**Kick-off: electric chain hoist for small workshops**

Repair shops and machine installers keep asking us for a hoist that lifts engines and machine tools of up to 1.8 t from an overhead trolley. We will make 3,000 a year, at a works cost of no more than 1,200 dollars each.

The hoist hangs from the trolley's single eye, made of 30 mm round bar, with no other support. It may weigh 125 kg ready for work, without a load, and be 700 mm long. Workshops are low: with the load fully raised, no more than 900 mm may remain between the seats of the upper and lower hook.

Hook travel is at least 5.5 m, at 7 m/min or more with full load. It works 25% of the time, in air of up to 40 °C, with dust and splashing water (IP54). The site supplies three-phase 220 V, 60 Hz, fused at 16 A, through a four-core cable 11.5 mm thick.

Safety:
- It lifts a test load of 125% of its rating, and refuses 160%.
- The load stays up if any one brake fails.
- Travel stops by itself at both ends.
- Everything that the load hangs on bears four times the rated load before breaking.
- Slack chain is kept away from load and people.
- The operator can walk round the load and work from 10 m away.

We are a maker of lifting gear with our own gear shop. Two limits: the tooling money covers three large casting dies, and our aluminium furnace holds only alloy A380.

# The design

**What the load asks of chain and drive**

I rate the hoist at 1,996 kg, which leaves 11% over the heaviest load for weights that are guessed. The chain then pulls with 1,996 × 9.81 = 19.6 kN.

One fall of 10 × 30 grade 100 chain has 157 mm² of steel in its two legs, so it carries 125 MPa, an eighth of its breaking stress. Two falls of 7 mm chain would halve the pull. But they need 11 m of chain for 5.5 m of travel, a sheave with bearings in the bottom block and a second anchor. The chain's mass would hardly change, and the price would rise. One fall it is.

A pocket wheel of five pockets draws 300 mm of chain a turn and needs 19.6 kN × 300 / 2π = 935 Nm. A sixth pocket would add a fifth to that torque.

**Hanging level from one hook**

Gearbox and controls take 271 mm of length beyond the frame, motor and brake 250 mm. With both on one side of the chain, the hoist would hang steeply nose down. So the motor goes on one side and the gearbox on the other. The motor drives a long shaft through the hollow wheel, and the gears bring the torque back to that same axis.

Both stages therefore have 100 mm between centres: 10:116 teeth, helical, module 1.5, then 12:68, spur, module 2.5. The ratio is 65.7. Where it carries torque, the long shaft is thinnest at 12.1 mm, beside its splines. At the motor's peak of 37 Nm that gives 107 MPa, which case-hardened 20MnCr5 bears: its core yields in shear at about 400 MPa. The rotor shaft has an equally thin neck in softer C45, whose fatigue strength with the notch must still be worked out. The output teeth carry 935 Nm / 85 mm = 11 kN on a width of 46 mm.

Across the axis, the chain's fall lies only 3.5 mm from the suspension pin's axis, so a load pulls the body upright. Empty, it leans about 20° toward motor and stored chain. I accept that, and flare the chain guide's passages to suit.

**Frame and suspension**

Two 6 mm plates of S355 clamp a ductile iron centre frame and carry the suspension pin. Each ear takes half of load and hoist, 10.3 kN, or 69 MPa in the 25 mm hole. The plates are laser-cut; their spigot bores and fitted holes are then machined. The frame is sand-cast round a core that forms the chain's room.

**Two brakes that fail separately**

A spring brake on the motor shaft is the obvious holder. Six springs of 160 N press a disc with two linings: 960 N × 2 × 0.36 × 44 mm = 30 Nm, where the load needs 935 / 65.7 = 14 Nm. A second one beside it would still leave coupling, long shaft and first gears unguarded.

So the second brake sits on the pinion shaft, and the load itself closes it. A six-start screw of 18 mm lead squeezes a ratchet between two friction rings. The brake holds only while these keep a friction of about 0.07, and bronze in oil can fall to 0.05. So they are of a wet-clutch lining, fibres in phenolic resin, for which I reckon with 0.12. With 0.09 in the oiled screw the clamp is about 14 kN, and the rings hold 2 × 0.12 × 14 kN × 63 mm = 212 Nm against the load's 165 Nm. Lifting, the ratchet runs past its pawl. Lowering, it stands, and the motor drives the brake through its slip.

The overload clutch lies on the motor's side of this brake, so a slipping clutch can't drop the load while this brake holds. It has the same lining. Bronze rings would need 26 kN to slip at the same torque, and at a friction of 0.05 they would let go at 2 × 0.05 × 26 kN × 50 mm = 130 Nm, too little for the motor brake to hold the load through them. Two nested disc springs press the lining with about 19.5 kN: 2 × 0.12 × 19.5 kN × 50 mm = 234 Nm, or 1.4 times the rated load.

**Motor with the alloy we have**

Pure aluminium would make the better rotor cage, but the furnace holds A380. I size bars and end rings for it and accept 1,700 rpm instead of 1,800 without slip. The hook then rises at 1,700 / 65.7 × 0.3 m = 7.8 m/min. The motor gives 3 kW and draws 11.5 A.

**Where the three large dies go**

The motor housing needs thin fins that conduct heat, and it, the motor's cap and the control cover are large thin shells. These get the dies. Gear case and gear cover could also be die-cast, but that is two more dies. They are sand-cast in iron with 6 mm walls: heavier, cheaper to tool, and within the mass limit.

Hooks, top block and bottom block are forged 42CrMo4, quenched and tempered. Gears are hobbed from 20MnCr5 and case-hardened. The latches are stamped, as 6,000 a year pay for a progressive die.

**Chain ends, slack and control**

The slack side runs down a chute into a cloth bag on a steel rim. A buffer spring at each end of the chain lifts one paddle, which opens the limit switch for that direction.

A push-button cable long enough for 10 m would drag round the load, so control is by radio. The receiver hangs under the gear cover. Two stop relays in series hold the main contactor, and two interlocked contactors reverse the motor.

Chain, bearings, seals, contactors, transformer, disc springs and standard screws are bought.

**Order of assembly**

1. Roller, wheel and chain guide go into the frame, then the plates.
2. The gear case follows with its pawl, then the gears, load brake and clutch, which is set while it can be reached, and the gear cover.
3. Limit paddle, shaft and switches, then the top hook.
4. Cable entry and switchgear go in while a 42 mm window in the motor plate is still open for the wires.
5. The motor is built aside with its brake, then fitted and capped.
6. Receiver, control cover, bag, chain and bottom hook come last. Then oil and load test.

**Check against the brief**

- Load 1.8 t: met in torque only, rated 1,996 kg. The motor gives the wheel 1,019 Nm at 92% efficiency, against 935 Nm, or 843 Nm at 1.8 t. The life of the output teeth is still open.
- Speed 7 m/min: met by calculation, 7.8. Travel 5.5 m: met, 6.1 m.
- Hook distance 900 mm: met. Upright, 153 mm from upper seat to pin, 329 mm on to the paddle and 326 mm from limit plate to lower seat make 808 mm.
- Length 700 mm: met, 615 mm.
- Mass 125 kg: met by estimate. The specified mass is 107 kg with chain and oil; an estimate piece by piece comes nearer 112 kg. To be weighed.
- Eye of 30 mm bar: met, about 34 mm pass between open latch and hook point.
- Lifts 125%, refuses 160%: not met yet at the lining's least friction. The clutch slips at 142% by calculation, but that follows its friction: at 0.10 it slips at 195 / 165 = 118%, and the test load stays down. Its nut must be set tighter. With 21 kN it slips at 2 × 0.10 × 21 kN × 50 mm = 210 Nm, or 127%, and at a friction of 0.12 at 252 Nm, or 153%. But this leaves out the losses between clutch and hook: if half of the drive's 8% arises there, 127% becomes 122%. So the force must be worked out again with them before release. To be tested on each hoist.
- One brake failed: not met yet once the oil overheats. In oil that the lining bears, it is met by calculation. I count on a friction of 0.10 at the least, and the load brake needs about 0.07. The motor brake has twice the torque needed, and holds the load through the clutch, which then bears 2 × 0.10 × 19.5 kN × 50 mm = 195 Nm, over the load's 165 Nm. The lining's friction and wear in hot oil are to be tested.
- Stops at both ends: to be tested.
- Four times the load: the chain has eight. Every other piece in the load's path is to be tested to breaking.
- Slack chain: the bag is to be tested with the full length.
- IP54 and 25% duty at 40 °C: to be tested. So is the 10 m range, once a hand transmitter is chosen; this design holds only the receiver. Before the duty test, the gearbox needs a heat balance: if half of the running time is lowering, full loads put 2.5 kW × 12.5% = 0.3 kW into its oil on average.
- Supply: met in running, 11.5 A on 16 A fuses, with a gland for the 11.5 mm cable. Whether the fuses bear the starting current is to be tested.
- Cost: not costed. One fall, laser-cut plates, sand-cast gearbox and the furnace's own alloy serve it.

Weak spots: the lean when empty, which I accept; the 2.5 kW that a full load puts into the gearbox oil while it is lowered; and the output teeth, whose flank stress I estimate at 1,330 MPa before load factors. Their life is to be tested. Release waits for the clutch's tighter setting and for two changes, and until then these needs are missed. A thermostat on the gear case must stop the hoist before hot oil weakens the load brake; the duty test has to show at which temperature, and its place and leads follow from that. No brake guards the output teeth: they must be widened until a sum with load factors shows that they outlast the hoist, at some length and mass. The load gear ends 1.5 mm from the load brake, so brake, clutch and all beyond them have to move along. Neither change is in the model yet: its output teeth are 46 mm wide, and it lacks the thermostat.

design.py (build123d, millimetres) builds the pieces and their assembly, and ends with product, the parts list, where each made piece names the folder of its shop programs. Its other words: bodies: what moves as one, the first standing still; joins: how the copies of a body hold; joints: a tree, each at 0 in the pose drawn; stops: copies that meet at the end of a range; couples: gears, screws, belts and cables; followers: pushed along until they touch; springs: their two ends; cables: drawn only; order: each copy with the way it comes from, and how far; show: about six seconds of the product at work; stands: false if it is held, hung or bolted down; mounted: what a wall, door or bench holds; window: a spring in windows of both bodies; carries: the load of its use; yearly: how many are made in a year; spec: the ratings, loads, sizes and flows of such a product; drives: what moves each axis; tools: tool points with their payload; harnesses: wires and cables with their ends, holds and runs, cut to length; fills: oil, gas, sand, potting or vacuum in a vessel, not drawn. Part 1 of 6:

FILE: design.py
"""Electric chain hoist, 2 t on one fall of 10 x 30 chain, 6.1 m lift, 7.8 m/min, 3 kW at 220 V three-phase."""
from functools import cache
from math import acos, atan, atan2, copysign, cos, degrees, hypot, pi, radians, sin, sqrt, tan, tanh

from build123d import *


# Pieces of the body are drawn in its cross-section: x across (the bag side is -x) and y up, both from the
# suspension pin or from their own shaft, and z along the motor axis from the chain's plane toward the controls.

LEAN = 20

# Chain and pocket wheel: EN 818-7, 10 x 30
WIRE, PITCH, LINK_W, POCKETS = 10, 30, 33.5, 5
LINK_L = PITCH + 2 * WIRE
PITCH_R = hypot(PITCH / sin(pi / 2 / POCKETS), WIRE / cos(pi / 2 / POCKETS)) / 2
FLAT_R = sqrt(PITCH_R**2 - ((PITCH + WIRE) / 2) ** 2)
WHEEL_D, WHEEL_HALF, WHEEL_SHOULDER, WHEEL_GROOVE_D, WHEEL_GROOVE_W = 108, 20, 20.5, 60, 12
POCKET_W, POCKET_FLOOR_L, POCKET_R, WHEEL_BORE, COUPLING_ROOM = 35, 45.5, 4, 22, 36
POCKET_FLOOR = FLAT_R - WIRE / 2
CHAIN_PER_TURN = 2 * POCKETS * PITCH
LIFT, LOAD_KG = 6100, 1996

# Shafts and gears
MAIN = (-48, -140)
CENTRES = 100
LAY = (MAIN[0] + CENTRES, MAIN[1])
FAST_M, FAST_PINION, FAST_GEAR = 1.5, 10, 116
SLOW_M, SLOW_PINION, SLOW_GEAR = 2.5, 12, 68
SHIFT, BACKLASH = 0.4, 0.08
# A hoist's teeth always bear on one flank. First pinion and load gear are hobbed so many degrees askew, as their shafts tilt under
# the rated load, and crowned; both are too small to draw
LEAD_CORRECTION, CROWNING = 0.1, 0.012
HELIX = degrees(acos(FAST_M * (FAST_PINION + FAST_GEAR) / 2 / CENTRES))
FIRST_PINION, FIRST_GEAR = (FAST_M, FAST_PINION, SHIFT, HELIX), (FAST_M, FAST_GEAR, -SHIFT, -HELIX)
SECOND_PINION, SECOND_GEAR = (SLOW_M, SLOW_PINION, SHIFT), (SLOW_M, SLOW_GEAR, -SHIFT)
RATIO = FAST_GEAR / FAST_PINION * SLOW_GEAR / SLOW_PINION
MOTOR_W, MOTOR_AMPS, MOTOR_RPM, EFFICIENCY = 3000, 11.5, 1700, 0.92
WHEEL_SPLINE, MOTOR_SPLINE, BRAKE_SPLINE = (1.5, 30), (0.8, 18), (1.5, 24)  # involute splines: module, teeth
SPLINE_PLAY, SPLINE_BACKLASH = 0.04, 0.1  # over the tips, and further on the flanks for what hardening moves
BEARINGS = {"6014": (70, 110, 20), "6210": (50, 90, 20), "6205": (25, 52, 15), "6305": (25, 62, 17),
            "6204": (20, 47, 14), "6903": (17, 30, 7), "6200": (10, 30, 9)}
PRESS, JOURNAL, TIGHT = 0.03, 0.01, 0.02  # interference of press fits, of k6 journals, and of dowels and m6 journals
SLIP, SHIM_T, END_FLOAT = 0.01, 1, 0.1  # every outer ring slides in an H7 seat; a solid shim, picked to suit, sets the end float of each helical shaft
SHIM_ROOM = SHIM_T + END_FLOAT

# Castings, forgings and threads
STOCK, DIE_STOCK, DRAFT, ROOM_DRAFT, PIN_DRAFT, FORGE_DRAFT, LEAD_IN = 2.5, 0.6, 1, 1.5, 0.6, 6, 1
CAST_R, FLOOR_R, DIE_R, ROOT_R, MOULD_R = 3, 2.4, 1.5, 0.8, 0.6  # fillets: two in sand, two in dies, and in plastics
NECK_R, UNDERCUT_R, UNDERCUT_DEPTH, UNDERCUT_L = 1, 0.6, 0.3, 2.5  # DIN 509 E
THREADS = {3: (0.5, 2.5), 4: (0.7, 3.3), 5: (0.8, 4.2), 6: (1, 5), 8: (1.25, 6.8), 10: (1.5, 8.5), 14: (2, 12), 16: (1.5, 14.5), 24: (2, 22)}  # pitch, tap drill

# Side plates and centre frame
PLATE_IN, PLATE_T = 41, 6
PLATE_OUT = PLATE_IN + PLATE_T
EAR_TOP, EAR_HOLE = 50, (0, 33)
STAYS = [(-60, -12), (60, -12), (-172, -199), (172, -199)]
BAG_BOLT = (-166, -226)
FRAME_HALF, FRAME_TOP, FRAME_BOTTOM, FRAME_WALL = 153, -33, -236, 6
THROAT_HALF, THROAT_FAR, CHAIN_RACE_R, CHAMBER_R, FRAME_HUB_R = 23, 24, 67.5, 57, 72
FRAME_CORED_D = BEARINGS["6014"][1] - 2 * STOCK
FRAME_DOWELS, DOWEL_D = [(5, -50), (136, -150)], 10
DOWEL_PLAY, DOWEL_SLOT = 0.02, 1.5  # what slips over two dowels has a hole for the first, and for the second a slot so much longer than wide
FRAME_THREAD_L, GUIDE_THREAD_L, ENTRY_THREAD_L = 23, 16, 11
TOOLING_HOLES, TOOLING_D = [(-120, -188), (85, -100), (85, -180)], 6.6  # they hold the casting on the mill
CASE_SCREWS = [(-90, -56), (90, -56), (-100, -220), (100, -220)]
LEAD_HOLE, CONDUIT, CONDUIT_D = (-112, -95), (-127, -72), 18
WIRE_WINDOW, WIRE_WINDOW_D = (-119, -84), 42  # under the motor's foot: fingers lead the wires into the conduit through it
ROLLER, ROLLER_D, ROLLER_WAIST = (MAIN[0] - 75.5, MAIN[1]), 41, 17.5  # the waist clears the upright links' shoulders by 1.5
ROLLER_HALF, ROLLER_GROOVE_W, GROOVE_R, ROLLER_BORE, ROLLER_BUSH_L = 21.5, 14, 2, 13, 10
ROLLER_SHIM_T = 1  # picked to suit the cast throat, for 1 of end float
GUIDE_T, GUIDE_HALF, GUIDE_TOP, GUIDE_NEAR, CHUTE_LIP = 7, 20.5, -164, -155.5, -235
GUIDE_SCREWS = [(x, z) for x in (-75, 0) for z in (-31, 31)]

# Suspension
PIN_D, PIN_HEAD_D, PIN_HEAD_T, PIN_THREAD, PIN_END, SPLIT_PIN_AT, SPLIT_PIN_D = 25, 35, 7, 14, 70, 60, 3.2
BLOCK_T, BLOCK_R, BLOCK_TOP, BLOCK_PIN = 36, 29, 42, 29
TOP_SEAT = 153
TOP_SHOULDER = TOP_SEAT - BLOCK_TOP

# Cable entry
ENTRY_FACE, ENTRY_Y, ENTRY_W, ENTRY_H, ENTRY_T = -166, -97, 56, 92, 5
SUPPLY_D, ENTRY_BORE, ENTRY_REACH, ENTRY_LUG, ENTRY_LUG_W = 11.5, 25, 49, 59, 18
ENTRY_SEAL, SEAL_GROOVE = (30, 2), (2.8, 1.5)  # O-ring: bore and cord; its groove: width and depth
ENTRY_SCREWS = [(y, z) for y in (-39, 39) for z in (-20, 20)]

# Gearbox
CASE_HALF, CASE_TOP, CASE_BOTTOM, CASE_WAIST, CASE_WALL = 165, -27, -242, -138, 6
SIDE_R, CROWN_R = 300, 560
GASKET, FOAM_T, FOAM_GAP = 0.5, 1.5, 1  # paper; foam, free and squeezed
CASE_START, CASE_FLOOR, SEAM, GEAR_COVER_END = PLATE_OUT + GASKET, 54, 122, 195
PARTITION = (175, 181)
CASE_SPIGOT, WHEEL_SEAL, SHAFT_SEAL = 80, (58, 72, 8), (17, 26, 7)
SPIGOT_END, WHEEL_SEAL_AT, WHEEL_PASSAGE, SCREW_PAD, CASE_DOWEL_DEPTH = PLATE_IN + 1, 46, 60, CASE_FLOOR + 1, 11
# The wheel's fixed bearing stands in the case, inside the load gear's rim; the one in the frame floats
WHEEL_BEARING_AT, WHEEL_BOSS, WHEEL_BOSS_D, BEARING_CLIP = 55, 83.5, 106, (93.5, 3.15)  # DIN 472 90: groove, width
FLARE = round((GEAR_COVER_END - SEAM) * tan(radians(DRAFT)), 1)  # the gear cover's draft, from seam to flange
SUMP_START, SUMP_BOTTOM, SUMP_HALF = 139, -308, 95
BUSH_SEAT, HANGER_PAD, LEAD_GROMMET_D = SUMP_START + 2, (18, 84), 10
GEAR_COVER_SCREWS = [(-35, -42), (-146, -81), (-144, -200), (-4, -229), (144, -200), (147, -88)]
GEAR_COVER_DOWELS, COVER_DOWEL_D, COVER_DOWEL_DEPTH = [(-152, -160), (128, -222)], 8, 13
GEAR_COVER_SEAT, CASE_THREAD_L, COVER_THREAD_L, PANEL_THREAD_L = PARTITION[1] - 1.5, 20, 12, 10
EYE_AT, EYE_SEAT, EYE_SEAT_D, EYE_THREAD_L, EYE_TURN = 152, -28.5, 25, 20, -10
PLUG_THREAD, PLUG_SEAT_D, PLUG_BOSS, SEAL_RING_T = 16, 22, 12, 1.5
LEVEL_PLUG = Plane((-160, -141, 99), z_dir=(-1, 0, 0))
# The level plug lies on the low side as the empty hoist hangs: its hole is blind, and a riser leads up from it to the oil's surface
OIL_LITRES, LEVEL_THREAD_L, LEVEL_BOSS = 1.9, 13, (-137, -157, -102)  # the boss's inner face, bottom and top
RISER_FOOT, RISER_D, RISER_L, RISER_SLANT = LEVEL_PLUG.origin + (13.5, 0, -4), 8, 37.5, 57
RISER = Plane(RISER_FOOT, z_dir=Vector(0, 0, 1).rotate(Axis.X, -RISER_SLANT)).offset(RISER_L)
FILL_PLUG = Plane((52, -34, 85), z_dir=(0, 1, 0))
DRAIN_PLUG = Plane((-126.5, -237, 85), z_dir=Vector(0, -1, 0).rotate(Axis.Z, -LEAN))  # lowest as the empty hoist hangs
PLUGS = [LEVEL_PLUG, DRAIN_PLUG, FILL_PLUG]

# Stations of the gears, load brake and slip clutch
LOAD_GEAR, WHEEL_START, WHEEL_END, GEAR_CLIP = (71, 117), 0.5 - PLATE_IN, 122, (40, 37.5, 1.85)  # DIN 471: shaft, groove, width
JOURNAL_END, PILOT_D, PILOT_END, WHEEL_TEETH = WHEEL_BEARING_AT + BEARINGS["6210"][2], 49, 81, (94, LOAD_GEAR[1])  # a ground pilot keeps the gear square on its splines
LOAD_HUB_D, LOAD_HUB_FACE, LOAD_WEB, SHAFT_BEARING_AT = 60, JOURNAL_END + 0.1, (90, 98), WHEEL_END - BEARINGS["6903"][2]
WEB_HOLES, WEB_HOLE_D, WEB_HOLE_R = 6, 25, 52  # they let oil through the load gear to the bearing behind it
SHAFT_SEAL_AT = SHAFT_BEARING_AT - SHAFT_SEAL[2] - 2
LAY_BEARING_AT, BRAKE_FLANGE, FLANGE_END = 52, (118.5, 124.4), 133
CLUTCH_D, RING_D, RING_BORE, RING_T, OIL_GROOVES, OIL_GROOVE = 122, 120, 80, 1.5, 12, (3, 0.5)  # a groove's width and depth
LOAD_BRAKE_D, BRAKE_RING_D, RATCHET_BORE, BRAKE_RIM_T = 148, 146, 106, 3.5
RATCHET_SEAT_D = RATCHET_BORE - 0.1
RATCHET, RATCHET_TEETH, RATCHET_R, RATCHET_ROOT, RATCHET_FILLET = (125.9, 133.5), 24, 82, 75, 0.6
HUB_FLANGE, HUB_SEAT_D, HUB_SHOULDER, HUB_LAND, HUB_FLATS, HUB_RELIEF, HUB_D, HUB_END = (135, 141.5), RING_BORE - 0.1, 150, 50.5, 42, (37.7, 160.7, 163.7), 40, 172.7
GEAR_WEB, GEAR_RIM, PINION_TEETH = (143, 149.5), (140, 164), (139, 166)
PRESSURE_PLATE, DISHED_SPRING, CLUTCH_NUT_H = (151, 154.8), (100, 51, 3.5, 1.4), 9  # a spring's outside, bore, thickness and cone as set
DISHED_AT = [PRESSURE_PLATE[1], PRESSURE_PLATE[1] + DISHED_SPRING[2]]
CLUTCH_NUT_AT = DISHED_AT[1] + sum(DISHED_SPRING[2:])
STUB_D, STUB_BORE, SCREW_NECK = 31, 28.5, (128, 138)
SCREW_D, SCREW_PITCH, SCREW_STARTS, SCREW_FLANK, CREST_PLAY, FLANK_PLAY = 28, 3, 6, 15, 0.25, 0.15  # the load brake's screw, ISO 2901 Tr 28 x 18 P3: 12 degrees, so it can't lock
SCREW_LEAD, SCREW_ROOT = SCREW_PITCH * SCREW_STARTS, SCREW_D - SCREW_PITCH - 2 * CREST_PLAY
# The hub's stop pin runs in a slot of the brake flange: so many degrees to screw in as the rings wear, and to back off
STOP_PIN_R, STOP_PIN_L, STOP_SLOT, STOP_SLOT_W, STOP_SLOT_FLOOR = 31, 22, (-45, 15), 12, 126.5
STOP_PIN_BORE, STOP_PIN_AT = DOWEL_D + DOWEL_PLAY, HUB_SHOULDER - STOP_PIN_L  # the pin slips in by hand, flush with the hub under the pressure plate
DRAW_THREAD, DRAW_THREAD_L = 6, 12  # in the pinion shaft's end, to draw its bearing on by
PAWL_REACH, PAWL_TURN, PAWL_BACK = (83, 52), 15, 6
PAWL = tuple(round(v, 2) for v in Vector(LAY) + Vector(PAWL_REACH).rotate(Axis.Z, PAWL_TURN))[:2]
PAWL_PIN_D, PAWL_COLLAR_D, PAWL_ARBOR_D, PAWL_BOSS, PAWL_SEAT_DEPTH, PAWL_EYE_D, PAWL_FLOAT = 16, 25, 19, 113, 32, 28, 0.2
PAWL_SPRING_SEAT, PAWL_CLIP_AT, PAWL_CLIP = PAWL_BOSS + 3.5, RATCHET[1] + PAWL_FLOAT, (15.2, 1.1)  # DIN 471 16: groove, width
LAY_BOSS, SCREW_PAD_D = LAY_BEARING_AT + BEARINGS["6305"][2], 20
FACED_BOSSES = [(MAIN, WHEEL_BOSS_D + 2, WHEEL_BOSS), (LAY, 82, LAY_BOSS), (PAWL, 32, PAWL_BOSS)]
COUPLING, COUPLING_D, SPLINE_RUN_OUT = (-52.5, 2.5), 26, 15
ROTOR_SPLINE = (COUPLING[0] - 0.5 + SPLINE_RUN_OUT, sum(COUPLING) / 2 - 0.5)
SHAFT_SPLINE = (sum(COUPLING) / 2 + 0.5, COUPLING[1] + 0.5 - SPLINE_RUN_OUT)

# Motor
MOTOR_SQUARE, FLANGE_HALF, FIN_HALF, BARREL_R = 170, 110, 114, 93
MOTOR_CORNERS = [(x * MOTOR_SQUARE / 2, y * MOTOR_SQUARE / 2) for x in (-1, 1) for y in (-1, 1)]
MOTOR_SCREWS = [(MAIN[0] + x, MAIN[1] + y) for x, y in MOTOR_CORNERS]
FOOT_FACE, END_FLANGE, CAP_FACE, CAP_SHOULDER, CAP_NOSE, CAP_END = -59, (-203, -192), -211, -254, -282, -297
FINS, FIRST_FIN, FIN_PITCH, FIN_ROOT, RIB_ROOT, CAP_RIBS, PRY_LUG = 7, -75, 16.5, 3.9, 4.7, 8, (FLANGE_HALF + 3, 20)
FIN_LEVELS = [FIRST_FIN - FIN_PITCH * k for k in range(FINS)]
PLATE_BOSSES, PLATE_BOSS_TOP = [(FIN_LEVELS[k], x) for k in (1, -2) for x in (-52, 52)], FIN_HALF - 4
MOTOR_SPIGOT, MOUTH_D, FOOT_SEAT_D, MOTOR_FLOOR = 100, 177, 223.6, -52.5
MOUTH_CORES, FOOT_CORES = (END_FLANGE[0] - DIE_STOCK, 7, 8.2), (DIE_STOCK - PLATE_OUT, -8.5, 10.6)  # cast face, depth of the pockets, cored holes
CORE, STATOR_D, STATOR_BORE, AIR_GAP, SLOTS, BARS, WINDING_HEAD = (-170, -82), 175, 110, 0.4, 36, 28, 22
BAR_ENDS, END_RING, END_RING_T, CORE_SEAT = [(51.2, 5.5), (37.5, 2.5)], (21, 54.2), 6.2, 32  # a bar tapers, so that the teeth stay 6 wide: radius, width
STATOR_SHRINK = 0.2  # the warm housing grows 0.13 more than the core
THERMOSTAT_D, THERMOSTAT_H, THERMOSTAT_R, THERMOSTAT_TURN = 9, 4.5, 67, -30
FRONT_BEARING_AT, REAR_BEARING_AT, SHIELD_HUB = -70, -202, -186
SHIELD_SEAT, SHIELD_FLOOR = BEARINGS["6205"][1] + 0.02, REAR_BEARING_AT - 2  # H7: the rear bearing floats on a wave washer

# Motor brake
SHIELD_FACE, SHIELD_D, SHIELD_SCREW_R, SHIELD_THREAD_L, SHIELD_DRILL_L, SHIELD_GROMMET_D = -208, 206, 97, 8.2, 9.4, 9
CAP_RECESS, DISC_T, LINING_T, ARMATURE_T, BRAKE_GAP = SHIELD_FACE - 0.3, 8.8, 2, 7.8, 0.5
ARMATURE_BACK = SHIELD_FACE - DISC_T - ARMATURE_T
MAGNET = (-251.5, ARMATURE_BACK - BRAKE_GAP)
BRAKE_D, DISC_D, BRAKE_BOLT_R, SLEEVE_D, SLEEVE_BORE = 140, 100, 62, 10, 6.4  # the disc leaves room for a spanner on the sleeves
SLEEVE_THREAD, SLEEVE_SPAN, SLEEVE_ROOM = (1, 9), (MAGNET[1] - 9, MAGNET[1] + 2), 11.5  # M10 x 1: pitch and tap drill, its ends, its depth in the magnet
SLEEVE_COLLAR_D, SLEEVE_COLLAR_AT, SLEEVE_FLATS, SLEEVE_FLATS_AT = 13, SHIELD_FACE - 6, 10, SHIELD_FACE - 5
BRAKE_SPRING_D, BRAKE_SPRING_WIRE, BRAKE_SPRING_L = 10, 1.8, 20
COIL_D, COIL_BORE, COIL_H, MAGNET_BORE, MAGNET_SEAT = 106, 68, 17, 44, MAGNET[0] + 8
COIL_OHMS, COIL_AMPS = 125, 0.8  # cold; warm and 10% under its voltage, it still frees a brake that is worn to a gap of 1
BOBBIN_D, BOBBIN_WALL, BOBBIN_TOP, COIL_GROMMET = COIL_D + 1, 1.2, MAGNET[1] - 0.4, (7, 4.5)
COIL_ROOM = (BOBBIN_D + 2, COIL_BORE - 2 * BOBBIN_WALL - 0.4, BOBBIN_TOP - COIL_H - 2 * BOBBIN_WALL)
COIL = (COIL_ROOM[2] + BOBBIN_WALL, BOBBIN_TOP - BOBBIN_WALL)
BRAKE_HUB, BRAKE_HUB_BORE, HUB_THREAD_L = (-225, -207), 20, 17
KEY_W, KEY_L, KEY_FLOOR, KEY_TOP = 6, 14, 6.5, 12.8  # DIN 6885 A

# Control cover and switchgear
COVER_START, COVER_FLANGE, COVER_SEAT, COVER_END, COVER_WALL = GEAR_COVER_END + FOAM_GAP, 203, 201, 318, 3.5
COVER_HALF, COVER_TOP, COVER_STEP, CHIN_BOTTOM = 151, -41, -219, -295
GASKET_STOP_D, COVER_WASHER_T = 12, 0.7  # rings in the gasket's holes set its squeeze
COVER_SCREWS = [(-142, -55), (142, -55), (-136, -227), (136, -227)]
PANEL_T, RAIL_Y, RAIL_HALF, RAIL_H = 2, -105, 118, 7.5
PANEL_FACE = GEAR_COVER_END + PANEL_T
PANEL_SCREWS = [(x, y) for x in (-95, 95) for y in (-66, -213)]
RAIL_SCREWS = [(-100, RAIL_Y), (100, RAIL_Y)]
# Units on the rail: width, height, terminal shoulder, depth, poles
MAINS_STRIP, FUSE, CONTACTOR, PHASE_RELAY = (40, 48, 34, 40, 4), (17.5, 70, 42, 60, 1), (45, 76, 62, 88, 5), (22.5, 78, 60, 80, 3)
MAINS_STRIP_X, FUSE_X, CONTACTOR_X, PHASE_RELAY_X, LOWER_ROW = -96, -65, (-33, 13, 64), 98, -195
INTERLOCK, INTERLOCK_X = (6, 60, 42, 52, 0), sum(CONTACTOR_X[1:]) / 2
TRANSFORMER, TRANSFORMER_FEET = (-48, LOWER_ROW), [(-32, 0), (32, 0)]
RECTIFIER, RECTIFIER_HOLES = (13.5, LOWER_ROW), [(-4.5, -21), (-4.5, 8)]
CONTROL_STRIP, CONTROL_STRIP_HOLES = (70, LOWER_ROW), [(-27.5, 0), (27.5, 0)]
EARTH_STUD = (-100, -185)
RIVET_BUSHES = {3: (6, 8, 3.2), 4: (7, 9.5, 3.8)}  # shank, body and its height, by thread
PANEL_HALF, TIE_BRIDGE, TIE_HOLE, MOTOR_TIE, BRAKE_TIE = 120, 4, 5, -148, -178

# Travel limits
LIMIT, LIMIT_SHAFT_D, LIMIT_SWING, LIMIT_TUBE_D = (-64, -265), 10, 6.8, 25
PADDLE_HALF, PADDLE_T, PADDLE_TOP, PADDLE_ENDS = 32, 3, 11, (-99, 100)
PADDLE_WINDOWS, WINDOW_HALF, WINDOW_R = [(-93, -10), (10, 88)], 18.5, 8
PADDLE_HUB_D, PADDLE_PIN_AT, PADDLE_PIN_D, LIMIT_BUSH_D, LIMIT_FLAT, CAM_CLIP_D, CAM_CLIP_W = 20, 36, 3, 16, 4, 7, 0.95
SWITCH_PAD = SUMP_START + 10
CAM_START, CAM_ARM_TOP, CAM_END, CAM_CLIP_AT, LIMIT_SHAFT_END = SWITCH_PAD + 0.3, 159.6, 167, 169.5, 173
SWITCH, SWITCH_HOLES, PLUNGER_X = (28, 14), [(-11, 4), (11, -4)], 22
CAM_PIN_X, ANCHOR_PIN_X, ANCHOR_D, ANCHOR_DEPTH, SWITCH_THREAD_L = -17, -27, 4, 7, 5

# Torsion springs: wire, coil radius, the angle at which the coil begins, the angle wound, z at both ends, and each leg
# from the coil outward: its length, or (length, side of the bend, angle, radius, length beyond)
LATCH_SPRING = (0.9, 2.8, 18.9, 3 * 360 + 129.2, (-1.7, 1.7), [(11.5,), (17.6,)])
CENTRING_SPRING = (1.8, 9.75, 210.5, 2 * 360 + 299, (CAM_END - 6.4, CAM_END - 1.1), [(7.3, 0, 59, 3, 16), (7.3, 180, 59, 3, 16)])
PAWL_SPRING = (1.4, 10.7, 3.2, 3 * 360 + 215.5, (PAWL_SPRING_SEAT + 0.8, RATCHET[0] - 3), [(32,), (21, 90, 90, 3, 8)])

# Radio receiver and its lead
LEAD_D, LEAD_SQUEEZE, LEAD_OUT, HOLDER_W, HOLDER_DROP, HOLDER_BACK, HOLDER_SCREW = 6, 0.5, (36, 167), 47, 30, 9, 16.5
LEAD_WINDOW_D, SHUT_OFF = 11.5, 3.5
BRACKET_BEND, BRACKET_ANGLE, BRACKET_T, BRACKET_W = 86, 50, 4, 40
RECEIVER_W, RECEIVER_L, RECEIVER_T, RECEIVER_WALL, RECEIVER_AT, RECEIVER_DROP = 73, 146, 38, 2.5, 147, 31
BRACKET_AT, BRACKET_SCREW_X, BRACKET_HOLES = 163, 72, (-10, 10)
LID_SCREWS = [(x, y) for x in (-25.5, 25.5) for y in (-14.5, 14.5 - RECEIVER_L)]
LID_POST, GLAND_WALL = 11, 3.2  # where the case's wells meet the lid's posts, and the wall under the gland's nut
GLAND_AT, HUMP_D, HUMP_L, SKIRT_H, BEZEL, BEZEL_D, RIBS_AT, RIB_PITCH = 24, 34, 15, 12, (0, -42), 36, -117, 4
LEAD_TIE, TIE_WIRE, TIE_EYE, TIE_TAIL = (-21, -108, 44), 1.2, 3.6, 62
BOARD_SCREWS, BOARD_SEAT = [(x, y) for x in (-26, 26) for y in (-26, -118)], 9
LAMP, LIGHT_PIPE_D, LIGHT_PIPE_L = (25, -33), 3, 27

# Hooks, from the seat: inner edge (x, z), outer edge (x, z), thickness, wedge toward the outer edge
HOOK_DEPTH, NECK_D, HOOK_BEAD = 40, 29, 0.7  # so much of the wedge is the step from the bead along the inner edge to the flank
SHANK_THREAD, SHANK_RELIEF, TOP_SHANK_L, SHANK_PIN_D, NUT_D, NUT_PIN = 24, (21, 5), 29, 5, 40, 23
SHANK_PITCH = THREADS[SHANK_THREAD][0]
# Each pin sits in its shank, and lies in a slot wherever the thread comes home: the block's is a pitch long, and the nut is castled
BLOCK_SLOT, NUT_SLOT_FLOOR = (BLOCK_PIN - 0.3, BLOCK_PIN + SHANK_PITCH + 0.2), NUT_PIN - 3.5
HOOK_ROWS = [((-14.5, 86), (14.5, 90), NECK_D, 0), ((-14, 74), (16, 83), 28.5, 0), ((-9, 61), (23, 79), 28, 0.05),
             ((0, 50), (36, 73), 28, 0.15), ((9.5, 41.5), (49, 60), 29, 0.25), ((15, 33), (58, 42), 29.5, 0.3),
             ((17, 24), (60.5, 22), 30, 0.3), ((15.5, 14.5), (57, 0), 30.5, 0.3), ((10.5, 6.5), (45, -20), 31, 0.3),
             ((4, 2), (24, -35), 31, 0.3), ((-4, 0), (0, -HOOK_DEPTH), 31, 0.3), ((-12.5, 0.5), (-22, -36), 30, 0.3),
             ((-20.5, 4), (-40, -25), 28.5, 0.25), ((-27, 11), (-52, -10), 26, 0.2), ((-33, 22), (-58, 9), 22, 0.15),
             ((-41, 35), (-60, 29), 17, 0.05), ((-50, 47), (-63, 44), 12, 0), ((-54, 51.5), (-63, 49), 9, 0),
             ((-57.5, 53.5), (-61.5, 52.5), 4, 0)]
LATCH_PIVOT, LATCH_W, LATCH_T, LATCH_BACK, LATCH_L, LATCH_OPEN = (-21, 89), 19, 1.5, 13.5, 64.4, 35.5
LATCH_EAR, LUG_W, LUG_SLOT, LUG_HOLE = 5.5, 15.2, 5, 4.2

# Bottom block, from the hook's seat
HOLDER_BOTTOM, THRUST_AT, THRUST, HOOK_NUT_H, LAST_LINK = 96, 107, (25, 42, 11), 29, 204
HOOK_NUT_AT = THRUST_AT + THRUST[2]
HOLDER_TOP, HOLDER_HALF, THRUST_ROOM = LAST_LINK + 4, 16, THRUST[1] + 0.5
HOLDER_SCREWS, HOLDER_BORE, NUT_ROOM_TOP = [(-18, 170), (18, 170)], 25.5, HOOK_NUT_AT + HOOK_NUT_H + 1
BED_OUTSIDE, BED_ISLAND, BED_DEPTH, BED_R = (LINK_L + 1, LINK_W + 2), (PITCH - 0.1, 11.5), 5.5, 3  # for a weld of 10.8 and an inner width of 12
STOP_T, STOP_HALF, STOP_ENDS, STOP_SCREW = 12, 25, (-30, 4), -6
BUFFER_D, BUFFER_WIRE, HOOK_BUFFER_L, TAIL_BUFFER_L, BUFFER_TURN = 45, 5, 114, 85, 70
LIMIT_PLATE_D, LIMIT_PLATE_T, LIMIT_PLATE_CROSS = 80, 4, (LINK_W + 2.5, WIRE + 2.5)
FALL_LINKS = 15

# Chain bag, from its bolt
BAG_X, RIM_W, RIM_FRONT, RIM_BACK, RIM_TOP, RIM_H, RIM_T = 18, 206, -94, 80, -81, 46, 3
CLOTH, BAND_W, STRAP_W, STRAP_T, BAG_NUT_AT = 1, 64, 42, 4, 61
RIM_R, STRAP_R, STRAP_EYE, STRAP_CURL = 8, 8, 6, 295
BAG_HEM, BAG_TOP, BAG_TAPER, BAG_R, SEAM_W, SEAM_R = RIM_TOP - RIM_H - 1, RIM_TOP - 27, 2.2, 5, 15, 2
BAG_PROFILE = [(RIM_BACK - RIM_T, BAG_HEM), (92, -185), (77, -432), (57, -461), (17, -461), (-10, -432), (-81, -185), (RIM_FRONT + RIM_T, BAG_HEM)]
BAG_SIDE = Plane((RIM_W / 2 - RIM_T - CLOTH, 0, BAG_HEM), x_dir=(0, 1, 0), z_dir=Vector(1, 0, 0).rotate(Axis.Y, BAG_TAPER))  # the right side's inner face
RIVET_Z, RIVETS_A_SIDE = RIM_TOP - 37, 6
STITCH_EDGE, STITCH_PITCH, STITCH_L, THREAD_D = 7, 7, 5, 0.6
STRAP_RIVETS = [(x, RIM_TOP - z) for x in (-12, 12) for z in (7.5, 22.5)]
HEAP_CELL, HEAP_ROWS, HEAP_BACK, HEAP_FLOOR, HEAP_LINKS = 26.5, (3, 3, 3, 3, 4, 4, 4, 4, 2, 2), 58, -388, 5
TAIL = (-40, 38, -435)

CUT, COMMON = Mode.SUBTRACT, Mode.INTERSECT
ACROSS, UPWARD = Plane.YZ, Plane.ZX
INSIDE, OUTSIDE = -1, 1
ORIGIN = ((0, 0),)


def polar(r, angle):
    return r * cos(radians(angle)), r * sin(radians(angle))


def circle_of(r, count, start=0):
    return [polar(r, start + 360 * k / count) for k in range(count)]


def mirrored(points):
    """A half outline, completed about its upright axis."""
    return [*points, *[(-p[0], *p[1:]) for p in reversed(points)]]


def swapped(places):
    return [(y, x, *radius) for x, y, *radius in places]


def around(centre, places):
    return [(centre[0] + x, centre[1] + y) for x, y in places]


def faired(rows):
    """Rows of sizes, with one more between each two on the cubic through their neighbours."""
    return [rows[0], *[row for four in zip([rows[0], *rows], rows, rows[1:], [*rows[2:], rows[-1]])
                       for row in ([(9 * (b + c) - a - d) / 16 for a, b, c, d in zip(*four)], four[2])]]


def leaning(x, y):
    """A point of the body's cross-section, from the suspension pin, as the hoist hangs."""
    return Vector(0, x, y).rotate(Axis.X, LEAN)


def journals(*numbers, fit=JOURNAL):
    return [BEARINGS[number][0] + fit for number in numbers]


# Diameters that are ground
WHEEL_SEATS = [*journals("6014", "6210", fit=TIGHT), WHEEL_SEAL[0], PILOT_D - 0.02]
LONG_SHAFT_SEATS, PINION_SEATS = journals("6903", "6200"), journals("6305", "6204")
ROTOR_SEATS, PAWL_PIN_SEATS = [BRAKE_HUB_BORE - 0.03, *journals("6205"), CORE_SEAT + 2 * PRESS], [PAWL_PIN_D + PRESS, PAWL_PIN_D - 0.06]

BRAKE_BOLTS, BRAKE_SPRINGS, SHIELD_SCREWS = circle_of(BRAKE_BOLT_R, 3), circle_of(BRAKE_BOLT_R, 6, 30), circle_of(SHIELD_SCREW_R, 4, 45)
PANEL_THREADS = {3: [*around(RECTIFIER, RECTIFIER_HOLES), *around(CONTROL_STRIP, CONTROL_STRIP_HOLES)],
                 4: [*RAIL_SCREWS, *around(TRANSFORMER, TRANSFORMER_FEET), EARTH_STUD]}
LEAD_ANGLE = degrees(atan2(LEAD_HOLE[1] - MAIN[1], LEAD_HOLE[0] - MAIN[0]))
MOTOR_LEAD_HOLE, SHIELD_LEAD_HOLE = (LEAD_HOLE[0] - MAIN[0], LEAD_HOLE[1] - MAIN[1]), polar(77, LEAD_ANGLE)
COIL_TURN, PLUG_TURN = 55, 26  # from the shield's hole to the coil's leads and to their plug
COIL_LEAD = Plane((0, 0, MAGNET[1] - 10), z_dir=(*polar(1, LEAD_ANGLE + COIL_TURN), 0))
FALL_TOP = leaning(MAIN[0] + FLAT_R, MAIN[1] - PITCH - WIRE) - Vector(0, 0, (PITCH + WIRE) / 2)
PIN_Z = HOOK_DEPTH + LAST_LINK + FALL_LINKS * PITCH - FALL_TOP.Z
BAG_PIVOT = leaning(*BAG_BOLT) + Vector(BAG_X, 0, 0)


# ---------------------------------------------------------------- sketches and features


def outline(points):
    """A polygon; a third number rounds that corner."""
    if sum(a[0] * b[1] - a[1] * b[0] for a, b in zip(points, [*points[1:], points[0]])) < 0:
        points = points[::-1]
    face = Face(Wire.make_polygon([p[:2] for p in points]))
    for x, y, radius in (p for p in points if len(p) == 3):
        face = face.fillet_2d(radius, [min(face.vertices(), key=lambda v: hypot(v.X - x, v.Y - y))])
    return Sketch([face])


def oblong(x0, x1, y0, y1, radius=0):
    return outline([(x, y, radius) if radius else (x, y) for x, y in ((x0, y0), (x1, y0), (x1, y1), (x0, y1))])


def slot(length, width, centre=(0, 0), angle=0):
    with BuildSketch() as sketch:
        with Locations(centre):
            SlotOverall(length, width, rotation=angle)
    return sketch.sketch


def disc(d, centre=(0, 0)):
    with BuildSketch() as sketch:
        with Locations(centre):
            Circle(d / 2)
    return sketch.sketch


def hexagon(flats):
    with BuildSketch() as sketch:
        RegularPolygon(flats / 2, 6, major_radius=False)
    return sketch.sketch


@cache
def cushion(half, top, bottom, waist, side_r, crown_r, corners, belly_r=None, inset=0):
    """A rectangle with bowed sides and top, and (upper, lower) corner radii; the underside is flat unless it has a radius."""
    bows = [((half - side_r, waist), side_r, 180), ((side_r - half, waist), side_r, 0), ((0, top - crown_r), crown_r, -90)]
    if belly_r:
        bows.append(((0, bottom + belly_r), belly_r, 90))
    with BuildSketch() as sketch:
        add(oblong(-half - 9, half + 9, bottom - 9 if belly_r else bottom + inset, top + 9))
        for centre, radius, seam in bows:
            with Locations(Location(centre, seam)):
                Circle(radius - inset, mode=COMMON)
        sharp = [Vector(v) for v in sketch.sketch.vertices()]
        for corner in sharp:
            fillet(sketch.vertices().sort_by_distance(corner)[0], corners[corner.Y < waist] - inset)
    return sketch.sketch


def grown(sketch, radius):
    """The largest face of a sketch, grown all round by the radius, which rounds its corners."""
    face = sketch.faces().sort_by(SortBy.AREA)[-1]
    edges, rim = face.outer_wire().order_edges(), []
    up = Vector(0, 0, copysign(radius, sum((edge @ 0).cross(edge @ 1).Z for edge in edges)))
    for edge, after in zip(edges, [*edges[1:], edges[0]]):
        start, middle, end = (edge @ t + (edge % t).cross(up) for t in (0, 0.5, 1))
        rim.append(Edge.make_line(start, end) if edge.geom_type == GeomType.LINE else Edge.make_three_point_arc(start, middle, end))
        if (edge % 1).get_angle(after % 0) > 0.01:
            rim.append(Edge.make_tangent_arc(end, edge % 1, after @ 0 + (after % 0).cross(up)))
    return Sketch([Face(Wire(rim))])


def bent_strip(points, thickness, radius):
    """The edge view of a bent strip that lies left of the line through the points."""
    ways = [(Vector(b) - Vector(a)).normalized() for a, b in zip(points, points[1:])]
    right, left = [], []
    for point, a, b in zip(points, [ways[0], *ways], [*ways, ways[-1]]):
        other = Vector(point) + Vector(0, 0, 1).cross(a + b) * thickness / (1 + a.dot(b))
        turn = a.cross(b).Z
        bent = abs(turn) > 1e-6
        right.append((*point, radius + thickness * (turn > 0)) if bent else point)
        left.append((other.X, other.Y, radius + thickness * (turn < 0)) if bent else (other.X, other.Y))
    return outline([*right, *reversed(left)])


def tip_d(module, teeth, shift=0, helix=0):
    return module * (teeth / cos(radians(helix)) + 2 + 2 * shift)


def neck_d(module, teeth, shift=0, helix=0):
    """Just under the roots, where the hob runs out."""
    return round(tip_d(module, teeth, shift, helix) - 4.5 * module - 0.26, 1)


def toothed(flank, root, teeth, turn=0):
    """A toothed section; the flank is (radius, half the tooth's angle) from foot to tip."""
    (start, foot), (tip, _), edges, step = flank[0], flank[-1], [], 360 / teeth
    for middle in (turn + step * k for k in range(teeth)):
        rise, fall = ([Vector(polar(r, middle + side * a)) for r, a in flank] for side in (-1, 1))
        edges += [Edge.make_spline(rise), Edge.make_three_point_arc(rise[-1], polar(tip, middle), fall[-1]), Edge.make_spline(fall[::-1]),
                  Edge.make_three_point_arc(*(polar(root, middle + a) for a in (foot, step / 2, step - foot)))]
        if root < start:
            edges += [Edge.make_line(polar(root, middle - foot), rise[0]), Edge.make_line(fall[0], polar(root, middle + foot))]
    return Face(Wire(edges))


def involute(module, teeth, shift=0, helix=0, turn=0, backlash=BACKLASH):
    """The section of a 20 degree gear, with a tooth at the angle turn."""
    pressure = atan(tan(radians(20)) / cos(radians(helix)))
    pitch = module * teeth / 2 / cos(radians(helix))
    base, tip, root = pitch * cos(pressure), pitch + module * (1 + shift), pitch - module * (1.25 - shift)
    half = (pi / 2 + 2 * shift * tan(radians(20))) / teeth - backlash / 2 / pitch + tan(pressure) - pressure
    start = max(base, root)
    radii = [start + (tip - start) * (k / 5) ** 1.5 for k in range(6)]
    return toothed([(r, degrees(half - tan(acos(base / r)) + acos(base / r))) for r in radii], root, teeth, turn)


def brake_screw(start, end, nut=False):
    """The right-handed trapezoidal thread, or the room for it in the hub."""
    root, pitch_r = SCREW_ROOT / 2 + CREST_PLAY * nut, SCREW_D / 2 - SCREW_PITCH / 4
    flank = [(r, 360 / SCREW_LEAD * (SCREW_PITCH / 4 + FLANK_PLAY / 2 * nut + (pitch_r - r) * tan(radians(SCREW_FLANK))))
             for r in (root + (SCREW_D - SCREW_ROOT) * k / 6 for k in range(4))]
    section = Pos(0, 0, start) * toothed(flank, root, SCREW_STARTS, 360 * start / SCREW_LEAD)
    return Solid.extrude_linear_with_rotation(section, (0, 0, start), (0, 0, end - start), 360 * (end - start) / SCREW_LEAD)


def minor_d(module, teeth):
    """The bore of a splined hub, which clears the fillets at the shaft's roots."""
    return round(2 * module * (teeth - 1)) / 2


def splined_bore(module, teeth, shift=0):
    return involute(module, teeth, shift + SPLINE_PLAY / module, backlash=BACKLASH - SPLINE_BACKLASH)


def helical(module, teeth, shift, helix, z0, z1, turn=0):
    """First-stage teeth from z0 to z1, with a tooth at the angle turn in the middle of the mesh."""
    twist = degrees(2 * sin(radians(helix)) / (module * teeth))
    section = Pos(0, 0, z0) * involute(module, teeth, shift, helix, turn + twist * (z0 - sum(GEAR_RIM) / 2))
    return Solid.extrude_linear_with_rotation(section, (0, 0, z0), (0, 0, z1 - z0), twist * (z1 - z0))


def pad(sketch, start, end, mode=Mode.ADD, plane=Plane.XY):
    extrude(plane.offset(start) * sketch, end - start, dir=plane.z_dir, mode=mode)


def boss(d, start, end, places=ORIGIN, plane=Plane.XY, mode=Mode.ADD):
    with BuildSketch() as sketch:
        with Locations(*places):
            Circle(d / 2)
    pad(sketch.sketch, start, end, mode, plane)


def hole(d, start, end, places=ORIGIN, plane=Plane.XY):
    boss(d, start, end, places, plane, CUT)


def turned(profile, mode=Mode.ADD):
    """Revolves (radius, z) points about z."""
    revolve(Plane.XZ * outline(profile), Axis.Z, mode=mode)


def groove(root, start, end, radius=0):
    """Turns a groove down to that diameter."""
    corner = (radius,) if radius else ()
    turned([(root / 2, start, *corner), (root / 2, end, *corner), (500, end), (500, start)], CUT)


def tapped(d, face, depth, places=ORIGIN, plane=Plane.XY, fine=None):
    """A blind thread, drilled three pitches deeper."""
    pitch, drill = fine or THREADS[d]
    hole(d, face, face + depth, places, plane)
    hole(drill, face, face + depth + copysign(3 * pitch, depth), places, plane)


def dowel_slot(d, dowels):
    """It points at the first dowel, so that the distance between the two may stray."""
    (x0, y0), (x1, y1) = dowels
    return slot(d + DOWEL_PLAY + DOWEL_SLOT, d + DOWEL_PLAY, (x1, y1), degrees(atan2(y1 - y0, x1 - x0)))


def dowel_seats(d, start, end, dowels):
    hole(d + DOWEL_PLAY, start, end, dowels[:1])
    pad(dowel_slot(d, dowels), start, end, CUT)


def seat_profile(d, mouth, floor):
    return [(d / 2 + LEAD_IN, mouth), (d / 2, mouth + copysign(LEAD_IN, floor - mouth)), (d / 2, floor)]


def seat(d, mouth, floor, centre=(0, 0)):
    """A bore for a bearing, seal or bush, with its lead-in."""
    section = outline([(0, mouth), *seat_profile(d, mouth, floor), (0, floor)])
    revolve(Pos(centre) * (Plane.XZ * section), Axis((*centre, 0), (0, 0, 1)), mode=CUT)


def tapered(sketch, start, end, draft, radius=0, plane=Plane.XY):
    """A body that narrows by the draft from start to end, where its edges are rounded."""
    with BuildPart() as part:
        extrude(sketch, abs(end - start), dir=(0, 0, 1), taper=draft)
        if radius:
            fillet(part.faces().sort_by(Axis.Z)[-1].edges(), radius)
    return plane.offset(start) * (part.part if end > start else part.part.mirror(Plane.XY))


def roots(part, level):
    """The edges round all that stands on a level face."""
    return [edge for face in part.faces().filter_by(Plane.XY).filter_by_position(Axis.Z, level - 0.01, level + 0.01)
            for wire in face.inner_wires() for edge in wire.edges()]


def corners_of(part, side=INSIDE):
    """The sharp edges of one side: a core's outside corners are the casting's inside ones."""
    faces_at = {}
    for face in part.faces():
        for edge in face.edges():
            if edge.length > 0.001:
                faces_at.setdefault(edge, []).append((face.normal_at(edge @ 0.5), edge % 0.5))
    return [edge for edge, ((normal, way), *others) in faces_at.items() if others and side * normal.cross(others[0][0]).dot(way) > 0.1]


def round_core(core, floor, mouth):
    """Fillets a cored room where its bosses and ribs meet the walls, then all along its floor."""
    low, high = sorted((floor, mouth))
    fillet([edge for edge in corners_of(core, OUTSIDE) if low + 0.1 < edge.center().Z < high - 0.1], CAST_R)
    fillet([edge for edge in corners_of(core, OUTSIDE) if abs(edge.center().Z - floor) < 0.1], FLOOR_R)


def cast_boss(sketch, floor, top, radius=1.5):
    """A drafted boss or rib with a fillet at its root."""
    height = abs(top - floor)
    with BuildPart() as part:
        add(tapered(sketch, -0.2, height, ROOM_DRAFT, radius))
        boss(900, -2, -0.2)
        fillet([e for e in part.edges().group_by(Axis.Z)[2] if e.length < 900], min(CAST_R, height - radius - 0.3))
        split(bisect_by=Plane.XY.offset(-0.1))
    return Pos(0, 0, floor) * (part.part if top > floor else part.part.mirror(Plane.XY))


def shaft_profile(start, steps, lead=0.5):
    """The (radius, z) outline of (diameter, up to z) steps; both ends are chamfered, and low steps are coned."""
    (first, _), (last, end) = steps[0], steps[-1]
    points = [(first / 2 - lead, start), (first / 2, start + lead)]
    for (d, z), (onward, _) in zip(steps, steps[1:]):
        cone = copysign(1.5, onward - d) if abs(onward - d) < 1.7 else 0
        points += [(d / 2, z + min(cone, 0)), (onward / 2, z + max(cone, 0))]
    return [*points, (last / 2, end - lead), (last / 2 - lead, end)]


def solid_of(profile, mode=Mode.ADD):
    """Revolves an outline, closed along the axis."""
    turned([(0, profile[0][1]), *profile, (0, profile[-1][1])], mode)


def undercuts(profile, seats):
    """The outlines of the grinding reliefs where seats of those diameters meet a shoulder, each from the seat to the shoulder."""
    found = []
    for points in (profile, profile[::-1]):
        for (r, start), (foot, shoulder), (top, level) in zip(points, points[1:], points[2:]):
            if 2 * r in seats and foot == r and top > r and level == shoulder:
                back, floor = copysign(1, start - shoulder), r - UNDERCUT_DEPTH
                found.append([(r + UNDERCUT_DEPTH, shoulder + back * (UNDERCUT_L + UNDERCUT_DEPTH / tan(radians(15)))),
                              (floor, shoulder + back * (UNDERCUT_L - UNDERCUT_DEPTH / tan(radians(15)))), (floor, shoulder, UNDERCUT_R), (r + UNDERCUT_R, shoulder)])
    return found


def necks(profile):
    """Where a shaft's outline sinks between two shoulders, as (diameter, from, to)."""
    return [(2 * r, *sorted((start, end))) for (before, _), (r, start), (floor, end), (after, _) in zip(*(profile[k:] for k in range(4)))
            if floor == r < min(before, after) - 1]


def round_necks(profile, teeth):
    """Fillets both corners of each neck, but for those where the teeth's gaps run out."""
    for d, *ends in necks(profile):
        for z, inward in zip(ends, (1, -1)):
            if z not in teeth:
                far, top = z + inward * (NECK_R + 0.01), d / 2 + NECK_R + 0.01
                turned([(0, far), (d / 2, far), (d / 2, z, NECK_R), (top, z), (top, z - inward), (0, z - inward)])


def relieve(profile, seats):
    for corners in undercuts(profile, seats):
        turned(corners, CUT)


def stepped(start, steps, lead=0.5):
    solid_of(shaft_profile(start, steps, lead))


def threaded_end(d, shoulder, end, relief_d, relief_l):
    """The outline of a thread with its chamfer, from the rounded DIN 76 relief at a shoulder."""
    depth = (d - relief_d) / 2
    return [(relief_d / 2, shoulder, THREADS[d][0] / 2), (relief_d / 2, shoulder + relief_l - depth / tan(radians(30))), (d / 2, shoulder + relief_l),
            (d / 2, end - depth), (relief_d / 2, end)]


def ring(outside, inside, start, end):
    with BuildPart() as part:
        boss(outside, start, end)
        hole(inside, start, end)
    return part.part

def spring_path(spring):
    """The wire's centre line: first leg, coil, second leg, each leg from the coil outward."""
    _, radius, start, wound, (z0, z1), legs = spring
    coil = Pos(0, 0, z0) * Rot(0, 0, start) * Edge.make_helix((z1 - z0) * 360 / wound, z1 - z0, radius)
    paths = []
    for root, heading, (length, *bend) in zip((coil @ 0, coil @ 1), (Vector(polar(1, start - 90)), Vector(polar(1, start + wound + 90))), legs):
        edges = [Edge.make_line(root, root + heading * length)]
        if bend:
            side, angle, r, beyond = bend
            toward = Vector(0, 0, 1).cross(heading).normalized().rotate(Axis((0, 0, 0), heading), side)
            edges.append(Edge.make_tangent_arc(edges[0] @ 1, heading, edges[0] @ 1 + heading * r * sin(radians(angle)) + toward * r * (1 - cos(radians(angle)))))
            edges.append(Edge.make_line(edges[1] @ 1, edges[1] @ 1 + (edges[1] % 1) * beyond))
        paths.append(edges)
    return paths[0], coil, paths[1]


def spring_tips(spring):
    first, _, second = spring_path(spring)
    return first[-1] @ 1, second[-1] @ 1


def torsion_spring(spring):
    first, coil, second = spring_path(spring)
    quarters = round(spring[3] / 90)
    with BuildPart() as part:
        with BuildSketch(Plane(first[-1] @ 1, z_dir=first[-1] % 1)):
            Circle(spring[0] / 2)
        sweep(path=Wire([*first[::-1], *[coil.trim(k / quarters, (k + 1) / quarters) for k in range(quarters)], *second]))
    return part.part


def case_section(inset=0):
    return cushion(CASE_HALF, CASE_TOP, CASE_BOTTOM, CASE_WAIST, SIDE_R, CROWN_R, (27, 42), inset=inset)


def pocket_section(inset=0):
    return outline(mirrored([(SUMP_HALF - 0.55 * inset, SUMP_BOTTOM + 1 + inset, 16 - inset), (157 - 1.18 * inset, -205)]))


def sump_section(inset=0):
    """The gear cover's flange, with the switch pocket under it."""
    with BuildSketch() as sketch:
        add(case_section(inset - FLARE))
        add(pocket_section(inset))
    return sketch.sketch


def wall_boss(place, d):
    """A boss that runs outward into the nearest wall."""
    outward = degrees(atan2(place[1] - CASE_WAIST, place[0] / 2))
    return slot(30 + d, d, around(place, [polar(15, outward)])[0], outward)


@cache
def case_room(corner=6):
    """The oil room's section, round the bosses of the cover screws, dowels and wire conduit."""
    with BuildSketch() as sketch:
        add(case_section(CASE_WALL + corner))
        add([wall_boss(place, 18 + 2 * corner) for place in GEAR_COVER_SCREWS + GEAR_COVER_DOWELS], mode=CUT)
        add(wall_boss(CONDUIT, CONDUIT_D + 11 + 2 * corner), mode=CUT)
    return grown(sketch.sketch, corner)


# ---------------------------------------------------------------- frame and suspension


def side_plate(bore, screws, wire_hole, wire_d, bag_hole):
    with BuildPart() as part:
        with BuildSketch():
            add(case_section())
            add(outline(mirrored([(98, -45), (50, EAR_TOP, 66)])))
            add(outline(mirrored([(183, CASE_BOTTOM - 2, 18), (183, -192, 30), (160, -150)])))
            with Locations(LIMIT):
                add(outline(mirrored([(11, -13, 11), (26, 25)])))
                Circle(LIMIT_BUSH_D / 2, mode=CUT)
            Circle(PIN_D / 2, mode=CUT)
        extrude(amount=PLATE_T)
        hole(bore, 0, PLATE_T, [MAIN])
        hole(6, 0, PLATE_T, [EAR_HOLE])
        hole(10.5, 0, PLATE_T, STAYS)
        hole(11, 0, PLATE_T, screws)
        hole(bag_hole, 0, PLATE_T, mirrored([BAG_BOLT]))
        dowel_seats(DOWEL_D, 0, PLATE_T, FRAME_DOWELS)
        hole(wire_d, 0, PLATE_T, [wire_hole])
    return part.part


def make_motor_plate():
    return side_plate(MOTOR_SPIGOT, MOTOR_SCREWS, WIRE_WINDOW, WIRE_WINDOW_D, 8.5)


def make_gear_plate():
    return side_plate(CASE_SPIGOT, CASE_SCREWS, CONDUIT, CONDUIT_D + 2, 8)  # tapped M8 for the bag's bolt


def frame_section(inset=0, stock=0):
    return cushion(FRAME_HALF, FRAME_TOP, FRAME_BOTTOM - stock, CASE_WAIST, 460, CROWN_R + 140, (14, 12), inset=inset)


def frame_room(left, right, bottom, bosses, corner=5):
    with BuildSketch() as sketch:
        add(frame_section(FRAME_WALL + 0.5 + corner))
        add(oblong(left + corner, right - corner, bottom + corner, FRAME_TOP), mode=COMMON)
        add([disc(2 * (FRAME_HUB_R + corner), MAIN), *[wall_boss(place, 22 + 2 * corner) for place in bosses]], mode=CUT)
    return grown(sketch.sketch, corner)


def frame_casting():
    """Parted in the chain's plane, with stock on both faces, the underside and the entry pad."""
    face, bosses = PLATE_IN + STOCK, MOTOR_SCREWS + CASE_SCREWS + FRAME_DOWELS
    with BuildPart() as part:
        add(tapered(frame_section(stock=STOCK), 0, face, DRAFT))
        # Pad of the cable entry, and the rib over the guide roller under it
        add(tapered(oblong(ENTRY_FACE - STOCK, -130, ENTRY_Y - ENTRY_H / 2 - 1, ENTRY_Y + ENTRY_H / 2 + 1, 4), 0, ENTRY_W / 2, DRAFT, CAST_R))
        add(tapered(oblong(-FRAME_HALF - 5, -130, -196, ENTRY_Y, 4), 0, 12, DRAFT, CAST_R))
        fillet(corners_of(part), CAST_R)
        mirror(about=Plane.XY)
        for side in (-1, 1):  # the far room with its web, the wire room behind the entry and the recess in each cheek
            add(tapered(frame_room(THROAT_FAR + FRAME_WALL, FRAME_HALF, FRAME_BOTTOM, bosses), side * face, side * FRAME_WALL / 2, ROOM_DRAFT, CAST_R), mode=CUT)
            add(tapered(frame_room(-FRAME_HALF, THROAT_FAR, -111, bosses if side < 0 else CASE_SCREWS + FRAME_DOWELS), side * face, 0, ROOM_DRAFT), mode=CUT)
            add(tapered(outline([(-141, -154, 5), (-114, -154, 5), (-83, -205, 5), (-134, -205, 5)]), side * face, side * (THROAT_HALF + 9), 3, CAST_R), mode=CUT)
    return part.part


def frame_throat():
    """The cored room for wheel, upright links, roller and guide, open below and through both cheeks"""
    below = FRAME_BOTTOM - 35
    with BuildSketch() as section:
        add(outline([(THROAT_FAR, below, 4), (THROAT_FAR, MAIN[1], 6), (MAIN[0], MAIN[1]), (MAIN[0], -117), (-146, -117, 16),
                     (-146, -150, 40), (-142, -200, 3), (-175, -200, 4), (-175, below, 4)]))
        add(disc(2 * CHAMBER_R, MAIN))
        fillet([v for v in section.sketch.vertices() if abs(hypot(v.X - MAIN[0], v.Y - MAIN[1]) - CHAMBER_R) < 0.01], CAST_R)
    with BuildPart() as part:
        for side in (-1, 1):
            add(tapered(section.sketch, 0, side * THROAT_HALF, DRAFT, 2))
            add(tapered(disc(2 * CHAIN_RACE_R, MAIN), 0, side * 7.5, DRAFT, CAST_R))
            add(tapered(disc(FRAME_CORED_D, MAIN), 0, side * (PLATE_IN + 25), DRAFT))
    return part.part


def make_centre_frame():
    with BuildPart() as part:
        add(frame_casting())
        add(frame_throat(), mode=CUT)
        pad(oblong(ENTRY_FACE, FRAME_HALF + 1, FRAME_BOTTOM, 0), -PLATE_IN, PLATE_IN, COMMON)
        # Bearing seat, pin holes and threads
        seat(BEARINGS["6014"][1] + SLIP, -PLATE_IN, 0, MAIN)
        hole(DOWEL_D - TIGHT, -PLATE_IN, PLATE_IN, [ROLLER, *FRAME_DOWELS])
        hole(TOOLING_D, -PLATE_IN, PLATE_IN, TOOLING_HOLES)
        tapped(10, -PLATE_IN, FRAME_THREAD_L, MOTOR_SCREWS)
        tapped(10, PLATE_IN, -FRAME_THREAD_L, CASE_SCREWS)
        tapped(8, FRAME_BOTTOM, GUIDE_THREAD_L, swapped(GUIDE_SCREWS), UPWARD)
        tapped(5, ENTRY_FACE, ENTRY_THREAD_L, around((ENTRY_Y, 0), ENTRY_SCREWS), ACROSS)
        hole(ENTRY_BORE, ENTRY_FACE, ENTRY_FACE + 30, [(ENTRY_Y, 0)], ACROSS)
    return part.part


def make_stay_sleeve():
    return ring(16, 11, -PLATE_IN, PLATE_IN)
